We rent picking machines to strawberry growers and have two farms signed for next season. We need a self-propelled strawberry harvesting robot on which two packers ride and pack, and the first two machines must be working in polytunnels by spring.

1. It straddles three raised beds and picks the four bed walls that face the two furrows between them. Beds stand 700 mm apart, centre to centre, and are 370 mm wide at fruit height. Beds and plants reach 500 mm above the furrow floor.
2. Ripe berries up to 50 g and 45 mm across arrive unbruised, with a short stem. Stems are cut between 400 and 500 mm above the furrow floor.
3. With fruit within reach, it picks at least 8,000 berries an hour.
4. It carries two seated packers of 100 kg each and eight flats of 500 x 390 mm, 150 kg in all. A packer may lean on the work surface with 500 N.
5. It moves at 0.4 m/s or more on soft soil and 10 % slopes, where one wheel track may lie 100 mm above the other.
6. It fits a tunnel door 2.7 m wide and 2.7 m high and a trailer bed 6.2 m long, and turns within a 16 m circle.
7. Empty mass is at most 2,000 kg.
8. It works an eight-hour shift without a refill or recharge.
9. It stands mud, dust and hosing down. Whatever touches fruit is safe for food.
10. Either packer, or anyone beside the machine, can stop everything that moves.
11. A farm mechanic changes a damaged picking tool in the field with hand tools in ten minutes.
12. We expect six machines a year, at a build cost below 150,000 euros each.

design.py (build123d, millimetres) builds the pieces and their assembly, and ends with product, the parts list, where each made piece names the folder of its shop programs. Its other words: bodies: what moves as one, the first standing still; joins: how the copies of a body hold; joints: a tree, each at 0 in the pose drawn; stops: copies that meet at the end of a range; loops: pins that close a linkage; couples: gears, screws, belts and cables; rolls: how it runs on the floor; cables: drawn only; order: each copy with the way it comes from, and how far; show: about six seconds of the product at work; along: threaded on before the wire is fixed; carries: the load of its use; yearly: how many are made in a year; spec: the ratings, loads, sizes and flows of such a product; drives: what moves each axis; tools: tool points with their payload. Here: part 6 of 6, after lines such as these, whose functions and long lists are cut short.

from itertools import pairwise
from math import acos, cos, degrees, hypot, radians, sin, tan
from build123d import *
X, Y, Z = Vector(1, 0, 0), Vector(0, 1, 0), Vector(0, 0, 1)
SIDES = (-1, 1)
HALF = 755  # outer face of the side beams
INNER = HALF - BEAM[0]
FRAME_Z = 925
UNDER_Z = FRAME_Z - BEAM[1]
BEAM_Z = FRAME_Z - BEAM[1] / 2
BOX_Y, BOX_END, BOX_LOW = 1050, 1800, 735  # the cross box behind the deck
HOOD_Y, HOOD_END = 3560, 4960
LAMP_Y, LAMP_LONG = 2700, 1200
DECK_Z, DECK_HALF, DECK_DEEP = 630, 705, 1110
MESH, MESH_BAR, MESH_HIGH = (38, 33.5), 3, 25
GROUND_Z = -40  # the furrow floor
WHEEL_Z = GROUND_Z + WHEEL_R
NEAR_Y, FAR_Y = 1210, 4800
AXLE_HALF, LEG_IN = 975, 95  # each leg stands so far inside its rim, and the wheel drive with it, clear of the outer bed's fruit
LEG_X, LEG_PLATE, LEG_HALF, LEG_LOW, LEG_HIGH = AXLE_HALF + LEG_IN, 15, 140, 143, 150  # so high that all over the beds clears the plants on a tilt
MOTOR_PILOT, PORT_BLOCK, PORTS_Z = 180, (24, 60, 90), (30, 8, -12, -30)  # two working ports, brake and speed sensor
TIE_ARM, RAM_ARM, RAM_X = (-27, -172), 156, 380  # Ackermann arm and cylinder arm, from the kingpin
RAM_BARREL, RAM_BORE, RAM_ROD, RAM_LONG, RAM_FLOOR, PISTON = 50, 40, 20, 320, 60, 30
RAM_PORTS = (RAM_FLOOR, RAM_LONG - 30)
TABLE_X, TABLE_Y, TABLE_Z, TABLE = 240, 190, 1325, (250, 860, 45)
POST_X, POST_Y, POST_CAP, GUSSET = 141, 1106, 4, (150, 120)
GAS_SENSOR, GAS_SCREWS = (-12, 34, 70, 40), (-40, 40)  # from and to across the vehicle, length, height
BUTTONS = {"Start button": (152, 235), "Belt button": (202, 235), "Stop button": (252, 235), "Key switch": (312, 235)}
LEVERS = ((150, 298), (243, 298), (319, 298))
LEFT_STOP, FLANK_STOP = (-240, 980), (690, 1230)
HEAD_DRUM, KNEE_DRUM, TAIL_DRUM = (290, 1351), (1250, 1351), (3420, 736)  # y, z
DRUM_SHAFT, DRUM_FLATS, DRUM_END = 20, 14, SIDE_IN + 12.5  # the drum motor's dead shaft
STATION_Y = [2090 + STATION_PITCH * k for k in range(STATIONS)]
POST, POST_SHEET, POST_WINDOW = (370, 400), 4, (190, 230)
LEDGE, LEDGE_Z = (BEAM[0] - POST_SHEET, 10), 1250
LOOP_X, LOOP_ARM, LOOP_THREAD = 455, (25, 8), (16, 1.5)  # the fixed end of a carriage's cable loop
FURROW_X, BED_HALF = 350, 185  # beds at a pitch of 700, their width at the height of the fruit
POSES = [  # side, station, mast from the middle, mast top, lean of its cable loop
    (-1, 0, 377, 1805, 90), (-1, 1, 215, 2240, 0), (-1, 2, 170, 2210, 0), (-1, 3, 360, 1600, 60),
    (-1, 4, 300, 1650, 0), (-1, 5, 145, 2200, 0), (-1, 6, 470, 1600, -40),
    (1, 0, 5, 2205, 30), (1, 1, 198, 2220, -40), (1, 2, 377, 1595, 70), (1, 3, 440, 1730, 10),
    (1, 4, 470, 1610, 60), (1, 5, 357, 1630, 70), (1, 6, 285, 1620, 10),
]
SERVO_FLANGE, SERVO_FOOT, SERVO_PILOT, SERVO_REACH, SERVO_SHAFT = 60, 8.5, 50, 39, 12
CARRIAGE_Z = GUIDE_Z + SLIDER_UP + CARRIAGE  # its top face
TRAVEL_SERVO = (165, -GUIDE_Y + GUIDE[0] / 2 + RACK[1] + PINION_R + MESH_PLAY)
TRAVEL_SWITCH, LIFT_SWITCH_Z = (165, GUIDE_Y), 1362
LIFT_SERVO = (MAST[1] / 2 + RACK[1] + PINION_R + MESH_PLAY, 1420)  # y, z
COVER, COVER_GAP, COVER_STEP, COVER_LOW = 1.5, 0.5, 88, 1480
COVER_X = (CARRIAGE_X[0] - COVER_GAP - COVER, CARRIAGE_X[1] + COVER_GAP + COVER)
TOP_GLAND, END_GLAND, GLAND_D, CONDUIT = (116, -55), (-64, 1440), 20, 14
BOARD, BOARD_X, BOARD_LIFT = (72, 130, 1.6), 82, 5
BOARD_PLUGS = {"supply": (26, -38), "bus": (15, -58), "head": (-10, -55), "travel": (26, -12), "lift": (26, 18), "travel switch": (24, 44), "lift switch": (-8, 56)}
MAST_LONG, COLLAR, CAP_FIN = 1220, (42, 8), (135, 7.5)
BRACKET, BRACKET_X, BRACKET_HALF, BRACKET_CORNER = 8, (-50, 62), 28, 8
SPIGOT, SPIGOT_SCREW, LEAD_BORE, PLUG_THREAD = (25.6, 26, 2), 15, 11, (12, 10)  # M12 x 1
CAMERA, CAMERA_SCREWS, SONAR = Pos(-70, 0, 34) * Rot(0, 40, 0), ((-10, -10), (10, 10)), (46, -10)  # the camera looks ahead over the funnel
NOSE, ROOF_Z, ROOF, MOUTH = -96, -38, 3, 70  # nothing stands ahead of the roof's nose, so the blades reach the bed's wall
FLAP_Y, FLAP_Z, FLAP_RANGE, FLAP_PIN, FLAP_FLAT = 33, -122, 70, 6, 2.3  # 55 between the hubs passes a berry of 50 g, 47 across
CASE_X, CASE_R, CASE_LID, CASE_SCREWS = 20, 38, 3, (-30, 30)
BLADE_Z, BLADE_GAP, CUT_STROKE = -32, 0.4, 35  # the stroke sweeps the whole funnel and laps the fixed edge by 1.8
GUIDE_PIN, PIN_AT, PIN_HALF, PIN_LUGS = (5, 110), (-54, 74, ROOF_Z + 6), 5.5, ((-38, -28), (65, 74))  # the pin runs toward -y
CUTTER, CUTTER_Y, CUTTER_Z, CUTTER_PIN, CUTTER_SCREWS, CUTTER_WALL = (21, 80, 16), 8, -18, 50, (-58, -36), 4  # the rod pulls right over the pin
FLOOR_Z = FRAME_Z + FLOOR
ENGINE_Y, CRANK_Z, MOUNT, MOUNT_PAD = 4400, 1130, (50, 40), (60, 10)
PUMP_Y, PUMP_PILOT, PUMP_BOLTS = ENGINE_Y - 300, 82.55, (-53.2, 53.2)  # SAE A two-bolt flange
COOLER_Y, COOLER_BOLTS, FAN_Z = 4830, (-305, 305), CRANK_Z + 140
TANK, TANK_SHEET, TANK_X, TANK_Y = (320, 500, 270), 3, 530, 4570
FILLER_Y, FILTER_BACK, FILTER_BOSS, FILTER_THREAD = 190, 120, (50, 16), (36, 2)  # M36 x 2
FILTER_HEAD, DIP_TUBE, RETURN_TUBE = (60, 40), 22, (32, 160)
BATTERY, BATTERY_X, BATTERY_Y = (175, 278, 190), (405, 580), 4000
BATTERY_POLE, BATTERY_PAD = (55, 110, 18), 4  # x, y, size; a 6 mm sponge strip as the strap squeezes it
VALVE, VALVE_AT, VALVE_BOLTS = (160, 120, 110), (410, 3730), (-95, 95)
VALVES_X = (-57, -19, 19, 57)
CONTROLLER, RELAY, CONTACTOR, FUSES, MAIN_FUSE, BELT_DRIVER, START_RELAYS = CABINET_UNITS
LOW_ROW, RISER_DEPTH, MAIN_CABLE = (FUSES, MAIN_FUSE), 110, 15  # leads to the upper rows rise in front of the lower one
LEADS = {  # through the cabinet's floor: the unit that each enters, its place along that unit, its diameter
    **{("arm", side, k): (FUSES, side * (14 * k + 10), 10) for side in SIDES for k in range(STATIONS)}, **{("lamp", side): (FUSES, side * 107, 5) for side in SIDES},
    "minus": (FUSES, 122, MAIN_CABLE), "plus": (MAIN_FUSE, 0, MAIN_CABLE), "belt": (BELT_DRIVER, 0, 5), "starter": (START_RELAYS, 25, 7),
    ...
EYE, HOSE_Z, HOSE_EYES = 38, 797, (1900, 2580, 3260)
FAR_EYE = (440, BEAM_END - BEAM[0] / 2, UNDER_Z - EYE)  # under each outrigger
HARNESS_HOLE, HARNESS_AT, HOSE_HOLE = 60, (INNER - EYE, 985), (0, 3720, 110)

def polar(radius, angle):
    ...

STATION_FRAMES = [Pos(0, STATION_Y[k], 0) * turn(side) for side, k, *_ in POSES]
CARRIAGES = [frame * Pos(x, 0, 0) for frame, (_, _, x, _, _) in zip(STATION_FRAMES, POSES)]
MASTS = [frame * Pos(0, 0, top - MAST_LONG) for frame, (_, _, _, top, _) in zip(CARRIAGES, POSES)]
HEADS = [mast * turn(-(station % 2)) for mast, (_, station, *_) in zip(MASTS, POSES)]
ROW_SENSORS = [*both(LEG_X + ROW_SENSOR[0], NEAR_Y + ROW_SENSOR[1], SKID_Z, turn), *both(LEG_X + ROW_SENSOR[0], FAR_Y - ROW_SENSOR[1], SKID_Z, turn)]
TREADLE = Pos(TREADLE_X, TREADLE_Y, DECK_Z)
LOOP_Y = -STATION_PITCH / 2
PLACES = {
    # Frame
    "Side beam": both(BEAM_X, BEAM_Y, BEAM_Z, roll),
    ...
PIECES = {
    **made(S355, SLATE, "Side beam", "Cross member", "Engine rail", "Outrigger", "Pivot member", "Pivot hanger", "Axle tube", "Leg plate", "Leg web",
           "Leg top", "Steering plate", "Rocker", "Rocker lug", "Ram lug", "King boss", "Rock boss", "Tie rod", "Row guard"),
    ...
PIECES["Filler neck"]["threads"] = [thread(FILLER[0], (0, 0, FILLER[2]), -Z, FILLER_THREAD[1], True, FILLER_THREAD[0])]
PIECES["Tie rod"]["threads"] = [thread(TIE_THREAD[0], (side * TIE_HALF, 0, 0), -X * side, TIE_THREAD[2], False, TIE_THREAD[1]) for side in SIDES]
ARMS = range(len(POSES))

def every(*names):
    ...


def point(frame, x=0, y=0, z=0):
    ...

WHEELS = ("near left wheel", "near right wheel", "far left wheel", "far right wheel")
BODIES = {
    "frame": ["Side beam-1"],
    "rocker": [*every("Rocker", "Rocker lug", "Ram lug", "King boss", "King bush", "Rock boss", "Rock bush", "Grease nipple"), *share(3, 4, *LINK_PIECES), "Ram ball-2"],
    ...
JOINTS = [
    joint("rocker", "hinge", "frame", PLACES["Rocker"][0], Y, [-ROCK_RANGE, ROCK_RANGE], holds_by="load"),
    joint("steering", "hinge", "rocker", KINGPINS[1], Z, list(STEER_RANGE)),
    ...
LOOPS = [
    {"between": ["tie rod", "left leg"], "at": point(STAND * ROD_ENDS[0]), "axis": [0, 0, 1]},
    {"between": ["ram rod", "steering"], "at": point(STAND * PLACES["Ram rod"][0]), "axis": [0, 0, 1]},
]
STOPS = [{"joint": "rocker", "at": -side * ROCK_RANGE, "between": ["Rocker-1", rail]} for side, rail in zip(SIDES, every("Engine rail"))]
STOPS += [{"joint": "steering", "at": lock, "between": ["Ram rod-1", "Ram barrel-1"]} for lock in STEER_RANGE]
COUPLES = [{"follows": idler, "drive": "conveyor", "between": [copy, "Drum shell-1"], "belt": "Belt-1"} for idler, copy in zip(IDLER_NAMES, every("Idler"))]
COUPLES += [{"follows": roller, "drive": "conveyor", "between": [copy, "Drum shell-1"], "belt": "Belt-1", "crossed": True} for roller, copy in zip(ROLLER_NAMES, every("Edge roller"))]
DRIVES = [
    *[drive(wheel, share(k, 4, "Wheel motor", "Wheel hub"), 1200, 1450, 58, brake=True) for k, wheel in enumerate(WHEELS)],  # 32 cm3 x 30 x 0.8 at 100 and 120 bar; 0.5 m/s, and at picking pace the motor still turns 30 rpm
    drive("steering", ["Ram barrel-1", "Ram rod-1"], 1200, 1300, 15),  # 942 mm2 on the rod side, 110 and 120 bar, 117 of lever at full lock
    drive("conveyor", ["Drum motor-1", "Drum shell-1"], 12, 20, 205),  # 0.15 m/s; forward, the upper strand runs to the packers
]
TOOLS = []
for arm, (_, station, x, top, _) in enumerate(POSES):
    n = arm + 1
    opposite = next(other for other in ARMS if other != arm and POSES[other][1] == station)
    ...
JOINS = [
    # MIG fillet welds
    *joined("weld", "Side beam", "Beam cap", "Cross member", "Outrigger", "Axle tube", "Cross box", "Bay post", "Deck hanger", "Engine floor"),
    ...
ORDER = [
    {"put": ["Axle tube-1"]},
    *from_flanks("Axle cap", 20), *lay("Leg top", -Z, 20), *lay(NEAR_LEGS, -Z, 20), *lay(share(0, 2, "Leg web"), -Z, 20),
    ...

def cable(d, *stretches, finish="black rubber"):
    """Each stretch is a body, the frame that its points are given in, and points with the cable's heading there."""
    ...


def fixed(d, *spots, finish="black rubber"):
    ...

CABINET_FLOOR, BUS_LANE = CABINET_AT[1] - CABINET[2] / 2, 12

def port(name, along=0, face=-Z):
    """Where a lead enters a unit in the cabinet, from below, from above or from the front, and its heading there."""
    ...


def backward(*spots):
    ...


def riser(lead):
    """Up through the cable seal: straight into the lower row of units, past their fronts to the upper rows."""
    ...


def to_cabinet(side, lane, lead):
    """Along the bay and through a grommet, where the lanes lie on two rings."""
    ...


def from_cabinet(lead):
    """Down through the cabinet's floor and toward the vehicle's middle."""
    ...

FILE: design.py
def arm_cables(arm):
    side, station, x, top, lean = POSES[arm]
    carriage, mast = (f"carriage {arm + 1}", CARRIAGES[arm]), (f"lift {arm + 1}", MASTS[arm])
    plug = {name: (BOARD_X + u, v, CARRIAGE_Z + BOARD_LIFT + BOARD[2] + 8) for name, (u, v) in BOARD_PLUGS.items()}
    crest, wide = max(top + 95, 2060), 190 + lean
    bend_x, plug_z = 530 + x / 2, LEDGE_Z + 30
    servo_x, servo_y = TRAVEL_SERVO
    cap = MAST_LONG - 24
    way_out = to_cabinet(side, station, ("arm", side, station))
    (lane_x, _, lane_z), (bus_x, _, bus_z) = way_out[0][0], to_cabinet(side, BUS_LANE, ("bus", side))[0][0]
    plug_y = STATION_Y[station] + side * LOOP_Y
    over_post = [((bend_x - 30, LOOP_Y, FRAME_Z + POST[1] + 17), -X - Z / 4)] if bend_x > HALF else []
    low, high = CARRIAGE_Z + 52, END_GLAND[1]  # the two runs of each loop in the housing

    def in_head(u, v, *rest):
        return cable(3, (mast[0], HEADS[arm], ((u, v, SPIGOT[1] - PLUG_THREAD[1] + 2), -Z), ((u, v, -BRACKET), -Z), *rest))

    return [
        cable(CONDUIT, (*carriage, ((*TOP_GLAND, COVER_LOW - 8), Z), ((*TOP_GLAND, COVER_LOW + 30), Z), ((wide, TOP_GLAND[1] / 2, crest - 160), Z)),
              (*mast, ((wide / 2, -10, crest - top + MAST_LONG), -X), ((0, 0, MAST_LONG + 6), -Z), ((0, 0, cap), -Z))),
        cable(CONDUIT, (*carriage, ((COVER_X[1] - 8, *END_GLAND), X), ((COVER_X[1] + 24, *END_GLAND), X)),
              ("frame", STATION_FRAMES[arm], ((bend_x + 15, LOOP_Y, 1385), -Z), *over_post, ((LOOP_X + 30, LOOP_Y, plug_z), -X))),
        fixed(10, ((side * LOOP_X, plug_y, LEDGE_Z - 14), -Z), ((side * (LOOP_X + 45), plug_y, LEDGE_Z - 60), X * side), ((lane_x - side * 50, plug_y, LEDGE_Z - 60), X * side),
              ((lane_x, plug_y, LEDGE_Z - 110), -Z), ((lane_x, plug_y, lane_z + 50), -Z), ((lane_x, plug_y + 50, lane_z), Y), *way_out),
        fixed(5, ((lane_x, plug_y, lane_z + 70), -Z), ((bus_x, plug_y + 70, bus_z), Y)),
        cable(9, (*carriage, (plug["supply"], Z), ((102, -56, low - 2), Z * 0.4 - Y - X * 0.5), ((60, -75, low), -X), ((25, -75, low), -X), ((-12, -75, (low + high) / 2), Z),
                  ((25, -75, high), X), ((150, -72, high), X), ((COVER_X[1] - 8, *END_GLAND), X))),
        cable(5, (*carriage, (plug["bus"], Z), ((60, -75, low), -X))),
        cable(7, (*carriage, (plug["head"], Z), ((38, -58, low), -X), ((-26, -58, low), -X), ((-60, -58, (low + high) / 2), Z), ((-26, -58, high), X), ((85, -56, high), X),
                  ((*TOP_GLAND, COVER_LOW - 8), Z))),
        cable(5, (*carriage, (plug["travel"], Z), ((135, servo_y - 48, CARRIAGE_Z + 85), X - Y * 0.6 + Z * 0.6), ((servo_x, servo_y - 34, CARRIAGE_Z + 103), Y))),
        cable(5, (*carriage, (plug["lift"], Z), ((SERVO_REACH + 103, LIFT_SERVO[0], LIFT_SERVO[1] - 34), Z))),
        cable(3, (*carriage, (plug["travel switch"], Z), ((135, 56, CARRIAGE_Z + 46), X), ((*TRAVEL_SWITCH, CARRIAGE_Z + 19.5), -Z))),
        cable(3, (*carriage, (plug["lift switch"], Z), ((82, 22, LIFT_SWITCH_Z + 2), -Y), ((SERVO_REACH + 19, 0, LIFT_SWITCH_Z), -X))),
        cable(7, (*mast, ((0, 0, cap), -Z), ((0, 0, SPIGOT[1] + 44), -Z))),
        in_head(-2, 2, ((-12, 8, -22), Y * 0.6 - X), ((-20, 24, -21), Y), ((-20, 38, -6), Z), ((-22, 32, 58), Z - Y * 0.3), ((-29, 12, 82), -Y - X * 0.4),
                (point(CAMERA, 0, 0, 40), -Plane(CAMERA).z_dir)),
        in_head(2, -2, ((15, -4, -21), X - Y * 0.2), ((29, -22, -21), X * 0.2 - Y), ((31, -38, -5), Z), ((36, -36, 36), Z), ((41, -23, 50), Y + X * 0.4), ((*SONAR, 28), -Z)),
        in_head(-2, -2, ((-14, -6, CUTTER_Z - 2), -X - Y * 0.2), ((PIN_AT[0] + CUTTER[0] / 2, -10, CUTTER_Z), -X)),
        in_head(2, 2, ((12, 4, -32), X * 0.6 - Z), ((36, 14, -62), X - Z * 0.7), ((CASE_X + CASE_LID + 60, FLAP_Y, FLAP_Z + 12.5), -Z)),
    ]


def along_bay(lead, start, side, lane):
    way_out = to_cabinet(side, lane, lead)
    x, _, z = way_out[0][0]
    return fixed(LEADS[lead][2], *start, ((x, STATION_Y[0], z), Y), *way_out)


def outward(lead, *way):
    return fixed(LEADS[lead][2], *from_cabinet(lead), *way)


def past_post(side, lane):
    """From under a table down beside its post and across the cross box."""
    x, z = side * (POST_X + 60 + 8 * lane), HARNESS_AT[1] + 8 * lane
    return [((x, POST_Y + 20, 1100), -Z), ((x + side * 60, NEAR_Y + 60, z), Y + X * side), ((side * (HARNESS_AT[0] - 20), BOX_END - 150, z), Y)]


def from_panel(name, lane):
    x, z = POST_X + 60 + 8 * lane, TABLE_Z - 65
    return [((*BUTTONS[name], TABLE_Z - 34), -Z), ((x, BUTTONS[name][1] + 60, z), Y), ((x, POST_Y - 60, z), Y), *past_post(1, lane)]


def to_panel_cable(x, y, deep):
    """From a button or lever into the panel's many-core cable."""
    joint_x = POST_X + 60
    way = 1 if x < joint_x else -1
    return fixed(3, ((x, y, TABLE_Z - deep), -Z), ((x + 12 * way, y + 2, TABLE_Z - deep - 11), X * way), ((joint_x, 380, TABLE_Z - 65), Y), finish=RED)


def under_box(side):
    return [((side * 480, BOX_END - 300, BEAM_Z), Y + X * side * 0.5), ((side * 600, BOX_END + 30, BEAM_Z + 15), Y + Z * 0.3)]


def hose_hole(lane):
    """Down through the engine floor."""
    u, v = polar(40, 36 * lane) if lane < 10 else polar(12, 72 * lane) if lane < 15 else polar(25, 90 * lane + 18)
    return [((HOSE_HOLE[0] + u, HOSE_HOLE[1] + v, z), -Z) for z in (FLOOR_Z + 20, UNDER_Z + 30)]


def from_valves(lane):
    y, z = (22 * (lane // 2) - 44, 60 + 30 * (lane % 2)) if lane < 10 else (22 * (lane - 15) - 33, 35)
    return [((VALVE_AT[0] - VALVE[0] / 2, VALVE_AT[1] + y, FLOOR_Z + z), -X), *hose_hole(lane)]


def to_near(side, lane):
    """Under the cross member and through the eyes on the side beam."""
    u, v = ((9, 0), (-9, 0), (0, 12), (0, -12))[lane]
    x, y, z = side * (HARNESS_AT[0] + u), HOSE_HOLE[1] - 16 * lane, UNDER_Z - 30 + v
    return [((side * 150, y, z), X * side), ((x - side * 90, y, z), X * side), ((x, HOOD_Y, z), -Y),
            ((x, HOSE_EYES[-1] + 40, HOSE_Z + v), -Y), ((x, HOSE_EYES[0] - 40, HOSE_Z + v), -Y), ((x, NEAR_Y + 400, z), -Y)]


def to_far(side, lane):
    """Under the engine rail and through the outrigger's eye, where the lanes lie on a ring."""
    (x, y, z), (u, v) = FAR_EYE, polar(17, 180 + 360 / 7 * lane)
    return [((side * (60 + 16 * lane), HOSE_HOLE[1] + 160, UNDER_Z - 40), Y), *[((side * (x + u), y + end * 40, z + v), Y) for end in SIDES]]


def leg_cables(leg):
    """They cross the outer bed at the frame's height, and drop to the wheel drive close beside the tyre."""
    side, far = SIDES[leg % 2], leg > 1
    body, route = ("frame", "frame", "left leg", "steering")[leg], to_far if far else to_near
    frame, ahead = Pos(side * LEG_X, FAR_Y if far else NEAR_Y, WHEEL_Z), 1 if far else -1
    x = -side * (LEG_IN + PORT_BLOCK[0] / 2)

    def down(lane):
        z = PORTS_Z[lane]
        y = -ahead * (240 - z)
        return [((x - side * 70, y, LEG_HIGH + 120), X * side), ((x, y, LEG_HIGH + 50), -Z), ((x, y, 90), -Z), ((x, -ahead * 150, z), Y * ahead), ((x, -ahead * PORT_BLOCK[1] / 2, z), Y * ahead)]

    starts = [from_valves(2 * leg), from_valves(2 * leg + 1), from_valves(15 + leg), [*from_cabinet(("leg", leg)), *hose_hole(10 + leg)]]
    lines = [cable(d, ("frame", Pos(), *start, *route(side, lane)), (body, frame, *down(lane))) for lane, (d, start) in enumerate(zip((14, 14, 8, 5), starts))]
    to_sensor = [down(3)[3], ((x, -ahead * 50, -62), Y * ahead), ((x, ahead * 300, -62), Y * ahead)]
    return [*lines, cable(4, (body, frame, *to_sensor), (body, Pos(), (point(ROW_SENSORS[leg], 0, 0, 24), -Z)))]


def to_ram(d, start, lane, x, y):
    """Over the rocking axle and back into the steering cylinder."""
    over = ((RAM_X + x, FAR_Y, BEAM_Z), Y)
    return cable(d, ("frame", Pos(), *start, *to_far(1, lane), over), ("ram", PLACES["Ram barrel"][0], ((x, 120, 85), -Z), ((x, y, 0), -Y)))


def filter_port(side, angle):
    """Where a hose leaves a tank's filter head, and its heading there."""
    way = Vector(polar(1, angle))
    return Vector(side * TANK_X, FILTER_Y, FILTER_Z) + way * FILTER_HEAD[0] / 2, way

POLE_Z, FILTER_Z = FLOOR_Z + BATTERY[2] + BATTERY_POLE[2], FLOOR_Z + TANK_SHEET + TANK[2] + FILTER_BOSS[1] + FILTER_HEAD[1] / 2
POLES = [[(x + BATTERY_POLE[0], BATTERY_Y + end * BATTERY_POLE[1], POLE_Z) for end in SIDES] for x in BATTERY_X]
ISOLATOR_STUDS = [point(PLACES["Isolator"][0], side * 14, 0, -65) for side in SIDES]
FILTER_Y = TANK_Y - FILTER_BACK
VALVE_PORTS = [(VALVE_AT[0] + x, VALVE_AT[1] + 45, FLOOR_Z + VALVE[2]) for x in VALVES_X]
SOLENOIDS = [(VALVE_AT[0] + x, VALVE_AT[1], FLOOR_Z + VALVE[2] + 65) for x in VALVES_X]
TREADLE_DROP = (342, 154)  # a mesh of the grating
RED = "red rubber"
CABLES = [
    *[line for arm in ARMS for line in arm_cables(arm)],
    *[line for leg in range(4) for line in leg_cables(leg)],
    # Supply
    fixed(MAIN_CABLE, (POLES[0][1], Z), ((548, BATTERY_Y, POLE_Z + 90), X - Y), (POLES[1][0], -Z), finish=RED),
    fixed(MAIN_CABLE, (point(PLACES["Pole fuse"][0], 0, -55, 11), -Y), ((540, 3770, 1190), X + Z), ((690, 3730, 1340), X * 0.3 - Y * 0.6 + Z), (ISOLATOR_STUDS[1], -Y), finish=RED),
    fixed(MAIN_CABLE, (ISOLATOR_STUDS[0], Y), ((600, 3700, 1350), -X - Z * 0.5), ((250, 3630, 1130), -X - Z * 0.7), ((20, 3645, 995), -X - Z * 0.2), ((-90, 3651, 985), -X), *riser("plus"), finish=RED),
    fixed(MAIN_CABLE, (POLES[1][1], Z), ((400, 4200, POLE_Z + 90), -X + Y * 0.3), ((280, ENGINE_Y - 40, CRANK_Z + 20), Y - X), ((125, ENGINE_Y + 20, CRANK_Z), -X)),
    fixed(MAIN_CABLE, (ISOLATOR_STUDS[0], Y), ((560, 3850, 1420), Y - X * 0.6), ((330, 4150, 1300), Y - X * 0.5 - Z * 0.6), ((192, ENGINE_Y - 130, CRANK_Z + 20), -X), finish=RED),
    fixed(12, ((150, ENGINE_Y - 80, CRANK_Z + 62), Z), ((175, ENGINE_Y + 70, CRANK_Z + 150), Y), finish=RED),
    fixed(MAIN_CABLE, (POLES[1][1], Z), ((690, 3960, POLE_Z + 70), -Y), ((600, 3720, 1130), -Y - X), ((300, 3600, 1020), -X), ((-170, 3605, 990), -X), *riser("minus")),
    fixed(MAIN_CABLE, *backward(port(MAIN_FUSE, 25, Z)), port(CONTACTOR, 10), finish=RED),
    fixed(MAIN_CABLE, *backward(port(CONTACTOR, -22)), port(FUSES, 120, Z), finish=RED),
    fixed(5, *backward(port(MAIN_FUSE, -12, Z)), port(RELAY, 27), finish=RED),
    fixed(5, *backward(port(MAIN_FUSE, -26, Z)), ((-240, HOOD_Y + 65, 1252), -X), port(CONTROLLER, 85), finish=RED),
    fixed(7, *backward(port(FUSES, -80, Z)), port(CONTROLLER, -45)),
    fixed(5, *backward(port(FUSES, 85, Z)), port(BELT_DRIVER)),
    fixed(7, *backward(port(CONTACTOR, 20, Z)), port(START_RELAYS, 25), finish=RED),  # from its live stud
    fixed(4, *backward(port(RELAY, 0, Z)), ((-180, HOOD_Y + 96, 1455), X), port(CONTACTOR, -12, Z)),
    fixed(4, *backward(port(RELAY, -14, Z)), ((-275, HOOD_Y + 80, 1470), -X), port(CONTROLLER, 70, Z)),
    fixed(4, *backward(port(CONTROLLER, 90, Z)), port(BELT_DRIVER, -30)),
    fixed(4, *backward(port(CONTROLLER, 40, Z)), ((-320, HOOD_Y + 54, 1470), X), ((-200, HOOD_Y + 58, 1470), X), port(START_RELAYS, -25)),
    outward("starter", ((60, 3690, 1060), X + Z * 0.4), ((210, 3900, 1230), Y), ((200, 4200, 1270), Y), ((150, ENGINE_Y - 130, CRANK_Z + 62), -Z)),
    # Belt, lamps and bus
    along_bay("belt", [((DRUM_END, *HEAD_DRUM), X), ((134, HEAD_DRUM[0] + 18, HEAD_DRUM[1]), Y), ((122, HEAD_DRUM[0] + 80, TABLE_Z + 18), Y), ((120, POST_Y + 40, TABLE_Z + 12), Y),
                       ((121, NEAR_Y - 15, TABLE_Z - 40), -Z), ((121, NEAR_Y - 15, 1030), -Z), ((190, NEAR_Y - 20, 960), X), ((330, NEAR_Y + 90, 960), X + Y)], 1, 9),
    *[fixed(5, ((side * (INNER - 15), LAMP_Y + LAMP_LONG / 2 - 30, BEAM_Z + 6), Y), ((side * (INNER - 40), HOOD_Y - 190, FRAME_Z), Y + Z), *to_cabinet(side, 10, ("lamp", side)))
      for side in SIDES],
    *[along_bay(("bus", side), [(point(end, 0, 0, -14), -Z), (point(end, 0, 0, -150), -Z)], side, BUS_LANE) for side, end in zip(SIDES, PLACES["Bus end"])],
    # Controls and stop buttons
    along_bay("panel", from_panel("Belt button", 0), 1, 7),
    *[to_panel_cable(*BUTTONS[name], 34) for name in ("Start button", "Key switch")],
    *[to_panel_cable(x, y, 24) for x, y in LEVERS],
    along_bay("panel stop", from_panel("Stop button", 2), 1, 8),
    along_bay("left stop", [((*LEFT_STOP, TABLE_Z - 34), -Z), *past_post(-1, 0)], -1, 7),
    *[fixed(4, ((side * (POST_X + GAS_SENSOR[1]), POST_Y, TABLE_Z + 20), X * side), ((side * (POST_X + 60 + 8 * lane), POST_Y + 10, TABLE_Z - 50), -Z), past_post(side, lane)[0])
      for side, lane in ((-1, 0), (1, 2))],  # each gas sensor joins the lead of the stop button on its side
    *[fixed(6, ((side * FLANK_STOP[0], HOOD_Y + 34, FLANK_STOP[1]), Y), ((side * FLANK_STOP[0], HOOD_Y + 80, FLANK_STOP[1] - 60), -Z),
            ((side * (FLANK_STOP[0] - 90), HOOD_Y + 90, CABINET_FLOOR - 25), -X * side), ((-228 + side * 55, HOOD_Y + 105, CABINET_FLOOR - 30), -X * side), *riser(("flank stop", side)))
      for side in SIDES],
    along_bay("treadle", [(point(TREADLE, -62, 120, 32), -X), ((*TREADLE_DROP, DECK_Z), -Z), ((*TREADLE_DROP, DECK_Z - MESH_HIGH), -Z), ((TREADLE_DROP[0], TREADLE_DROP[1] + 40, DECK_Z - 50), Y),
                  ((TREADLE_DROP[0], NEAR_Y + 60, DECK_Z - 50), Y), ((380, NEAR_Y + 130, DECK_Z + 60), Z), *under_box(1)], 1, 11),
    along_bay("foot switch", [((55, DECK_DEEP - 38, DECK_Z + 16), Y), ((55, DECK_DEEP, DECK_Z + 18), Y), ((45, DECK_DEEP + 21, DECK_Z + 50), Z), ((0, DECK_DEEP + 21, UNDER_Z - 10), Z),
                  ((-40, NEAR_Y, UNDER_Z + 45), Y), ((-70, NEAR_Y + 90, UNDER_Z + 45), Y - X * 0.6), *under_box(-1)], -1, 8),
    outward("dump valve", ((0, 3650, 1035), X), ((340, 3680, 1180), X + Z * 0.2), (SOLENOIDS[3], -Z)),
    outward("fuel", ((-150, 3800, 1005), Y), ((-225, 4100, 1130), Y), ((-215, 4260, 1160), Y + X * 0.3), ((-125, ENGINE_Y - 60, CRANK_Z + 30), X)),
    outward("pump", ((-200, 3800, 1010), Y), ((-135, PUMP_Y - 125, CRANK_Z + 50), Z), ((-60, PUMP_Y - 110, CRANK_Z + 105), X)),
    outward("valves", ((0, 3655, 1020), X), ((290, 3700, 1150), X + Z * 0.3), (SOLENOIDS[0], -Z)),
    outward("engine", ((-340, 3850, 1020), Y), ((-240, 4220, 1120), Y + X * 0.5), ((-125, ENGINE_Y - 100, CRANK_Z), X)),
    to_ram(5, [*from_cabinet("ram"), *hose_hole(14)], 6, 160, RAM_BARREL / 2),
    # Oil, diesel and water
    *[to_ram(10, from_valves(8 + k), 4 + k, x, 38) for k, x in enumerate(RAM_PORTS)],
    fixed(28, filter_port(1, 180), ((320, 4280, 1230), -Y - (X + Z) * 0.1), ((300, 4160, 1180), -Y - (X + Z) * 0.5), ((35, PUMP_Y - 215, CRANK_Z), -X)),  # suction
    *[fixed(16, ((42, PUMP_Y - 150 + 50 * k, CRANK_Z + 45), X), ((250 + 40 * k, 3850 + 25 * k, 1200 + 30 * k), X - Y), (VALVE_PORTS[k], -Z)) for k in (0, 1)],
    fixed(20, filter_port(1, 230), ((310, 4160, 1240), -Y - X * 1.1 - Z * 0.3), ((35, PUMP_Y - 275, CRANK_Z - 15), -X)),  # suction
    fixed(10, ((0, PUMP_Y - 275, CRANK_Z + 42), Z), ((120, PUMP_Y - 290, 1270), X), ((350, 3790, 1240), X - Z * 0.3), (VALVE_PORTS[2], -Z)),
    fixed(12, ((0, PUMP_Y - 165, CRANK_Z + 85), Z), ((130, PUMP_Y - 110, 1370), X + Y * 0.6), ((470, 4250, 1290), Y + X * 0.4), *backward(filter_port(1, 270))),  # case drain
    fixed(16, (VALVE_PORTS[3], Z), ((420, 3920, 1400), Y), ((320, COOLER_Y - 130, 1420), Y), ((230, COOLER_Y, 1420), -X)),
    fixed(16, ((230, COOLER_Y, 1330), X), ((430, 4660, 1330), -Y + X * 0.5), *backward(filter_port(1, 90))),
    fixed(8, filter_port(-1, 0), ((-340, FILTER_Y - 10, FILTER_Z - 10), X - Z * 0.4), ((-125, ENGINE_Y, CRANK_Z), X)),
    fixed(6, ((-125, ENGINE_Y + 60, CRANK_Z), -X), ((-340, FILTER_Y + 50, FILTER_Z - 10), -X + Z * 0.4), ((-TANK_X + 40, FILTER_Y + 70, FILTER_Z), -X), *backward(filter_port(-1, 90))),
    fixed(30, ((0, ENGINE_Y + 195, CRANK_Z + 322), Y), ((-150, COOLER_Y - 45, CRANK_Z + 338), Y)),
    fixed(30, ((-60, ENGINE_Y + 190, CRANK_Z - 120), Y), ((-110, COOLER_Y - 45, CRANK_Z - 135), Y)),
]




def pose(arms, x=None, top=None, cut=None, flaps=None):
    """x holds the mast's place for a head that faces the middle bed, and for one that faces the outer bed."""
    moves = {}
    for arm in arms:
        _, station, x0, top0, _ = POSES[arm]
        wanted = {"carriage": x and x[station % 2] - x0, "lift": top and top - top0, "cutter": cut, "flap": flaps}
        moves |= {f"{name} {arm + 1}": value for name, value in wanted.items() if value is not None}
    return moves


PICKERS = [arm for arm in ARMS if POSES[arm][:2] in ((-1, 3), (-1, 6), (1, 2), (1, 4))]
DROPPERS = [arm for arm in ARMS if POSES[arm][3] > 2000]
AT_BED, IN_FURROW, OVER_BELT = (BED_HALF - NOSE, 2 * FURROW_X - BED_HALF + NOSE), (FURROW_X, FURROW_X), (35, 3)
PICK_TOP, DROP_TOP, CARRY_TOP = 1750 + GROUND_Z, 2230, 2245  # the swinging flaps stay 58 over the belt, clear of the berries that pass on it
SHOW = [
    {"move": {**pose(PICKERS, x=AT_BED, top=PICK_TOP), **pose(DROPPERS, top=CARRY_TOP), "conveyor": 120}, "seconds": 0.6},
    {"move": {**pose(PICKERS, cut=CUT_STROKE), **pose(DROPPERS, x=IN_FURROW), "conveyor": 280}, "seconds": 0.8},
    {"move": {**pose(PICKERS, top=CARRY_TOP), **pose(DROPPERS, top=PICK_TOP), "conveyor": 480}, "seconds": 1.1},
    {"move": {**pose(PICKERS, x=OVER_BELT, cut=0), **pose(DROPPERS, x=AT_BED), "conveyor": 660}, "seconds": 0.9},
    {"move": {**pose(PICKERS, top=DROP_TOP, flaps=FLAP_RANGE), **pose(DROPPERS, cut=CUT_STROKE), "conveyor": 740}, "seconds": 0.4},
    {"move": {**pose(PICKERS, top=CARRY_TOP, flaps=0), **pose(DROPPERS, x=IN_FURROW), "conveyor": 820}, "seconds": 0.4},
    {"move": {**pose(PICKERS, x=IN_FURROW), **pose(DROPPERS, top=CARRY_TOP), "conveyor": 1020}, "seconds": 1.1},
    {"move": {"roll": 500, "steering": 15, "conveyor": 1240}, "seconds": 1.1},
]

product = {
    "name": "Strawberry harvester",
    "yearly": 6,
    "pieces": PIECES,
    "bodies": BODIES,
    "joins": JOINS,
    "joints": JOINTS,
    "stops": STOPS,
    "loops": LOOPS,
    "couples": COUPLES,
    "drives": DRIVES,
    "tools": TOOLS,
    "rolls": {"along": [0, 1, 0], "wheels": [[wheel, tyre] for wheel, tyre in zip(WHEELS, every("Tyre"))]},
    "cables": CABLES,
    "order": ORDER,
    "show": SHOW,
    "carries": [{"on": [copy], "newtons": 1000} for copy in every("Seat cushion")] + [{"on": [copy], "newtons": 750} for copy in every("Shelf")]
    + [{"on": [copy], "newtons": 500} for copy in every("Left table", "Right table")] + [{"on": ["Deck grating-1"], "newtons": 2000}],
    "spec": {"grams": 1800000, "volts": 24},
}
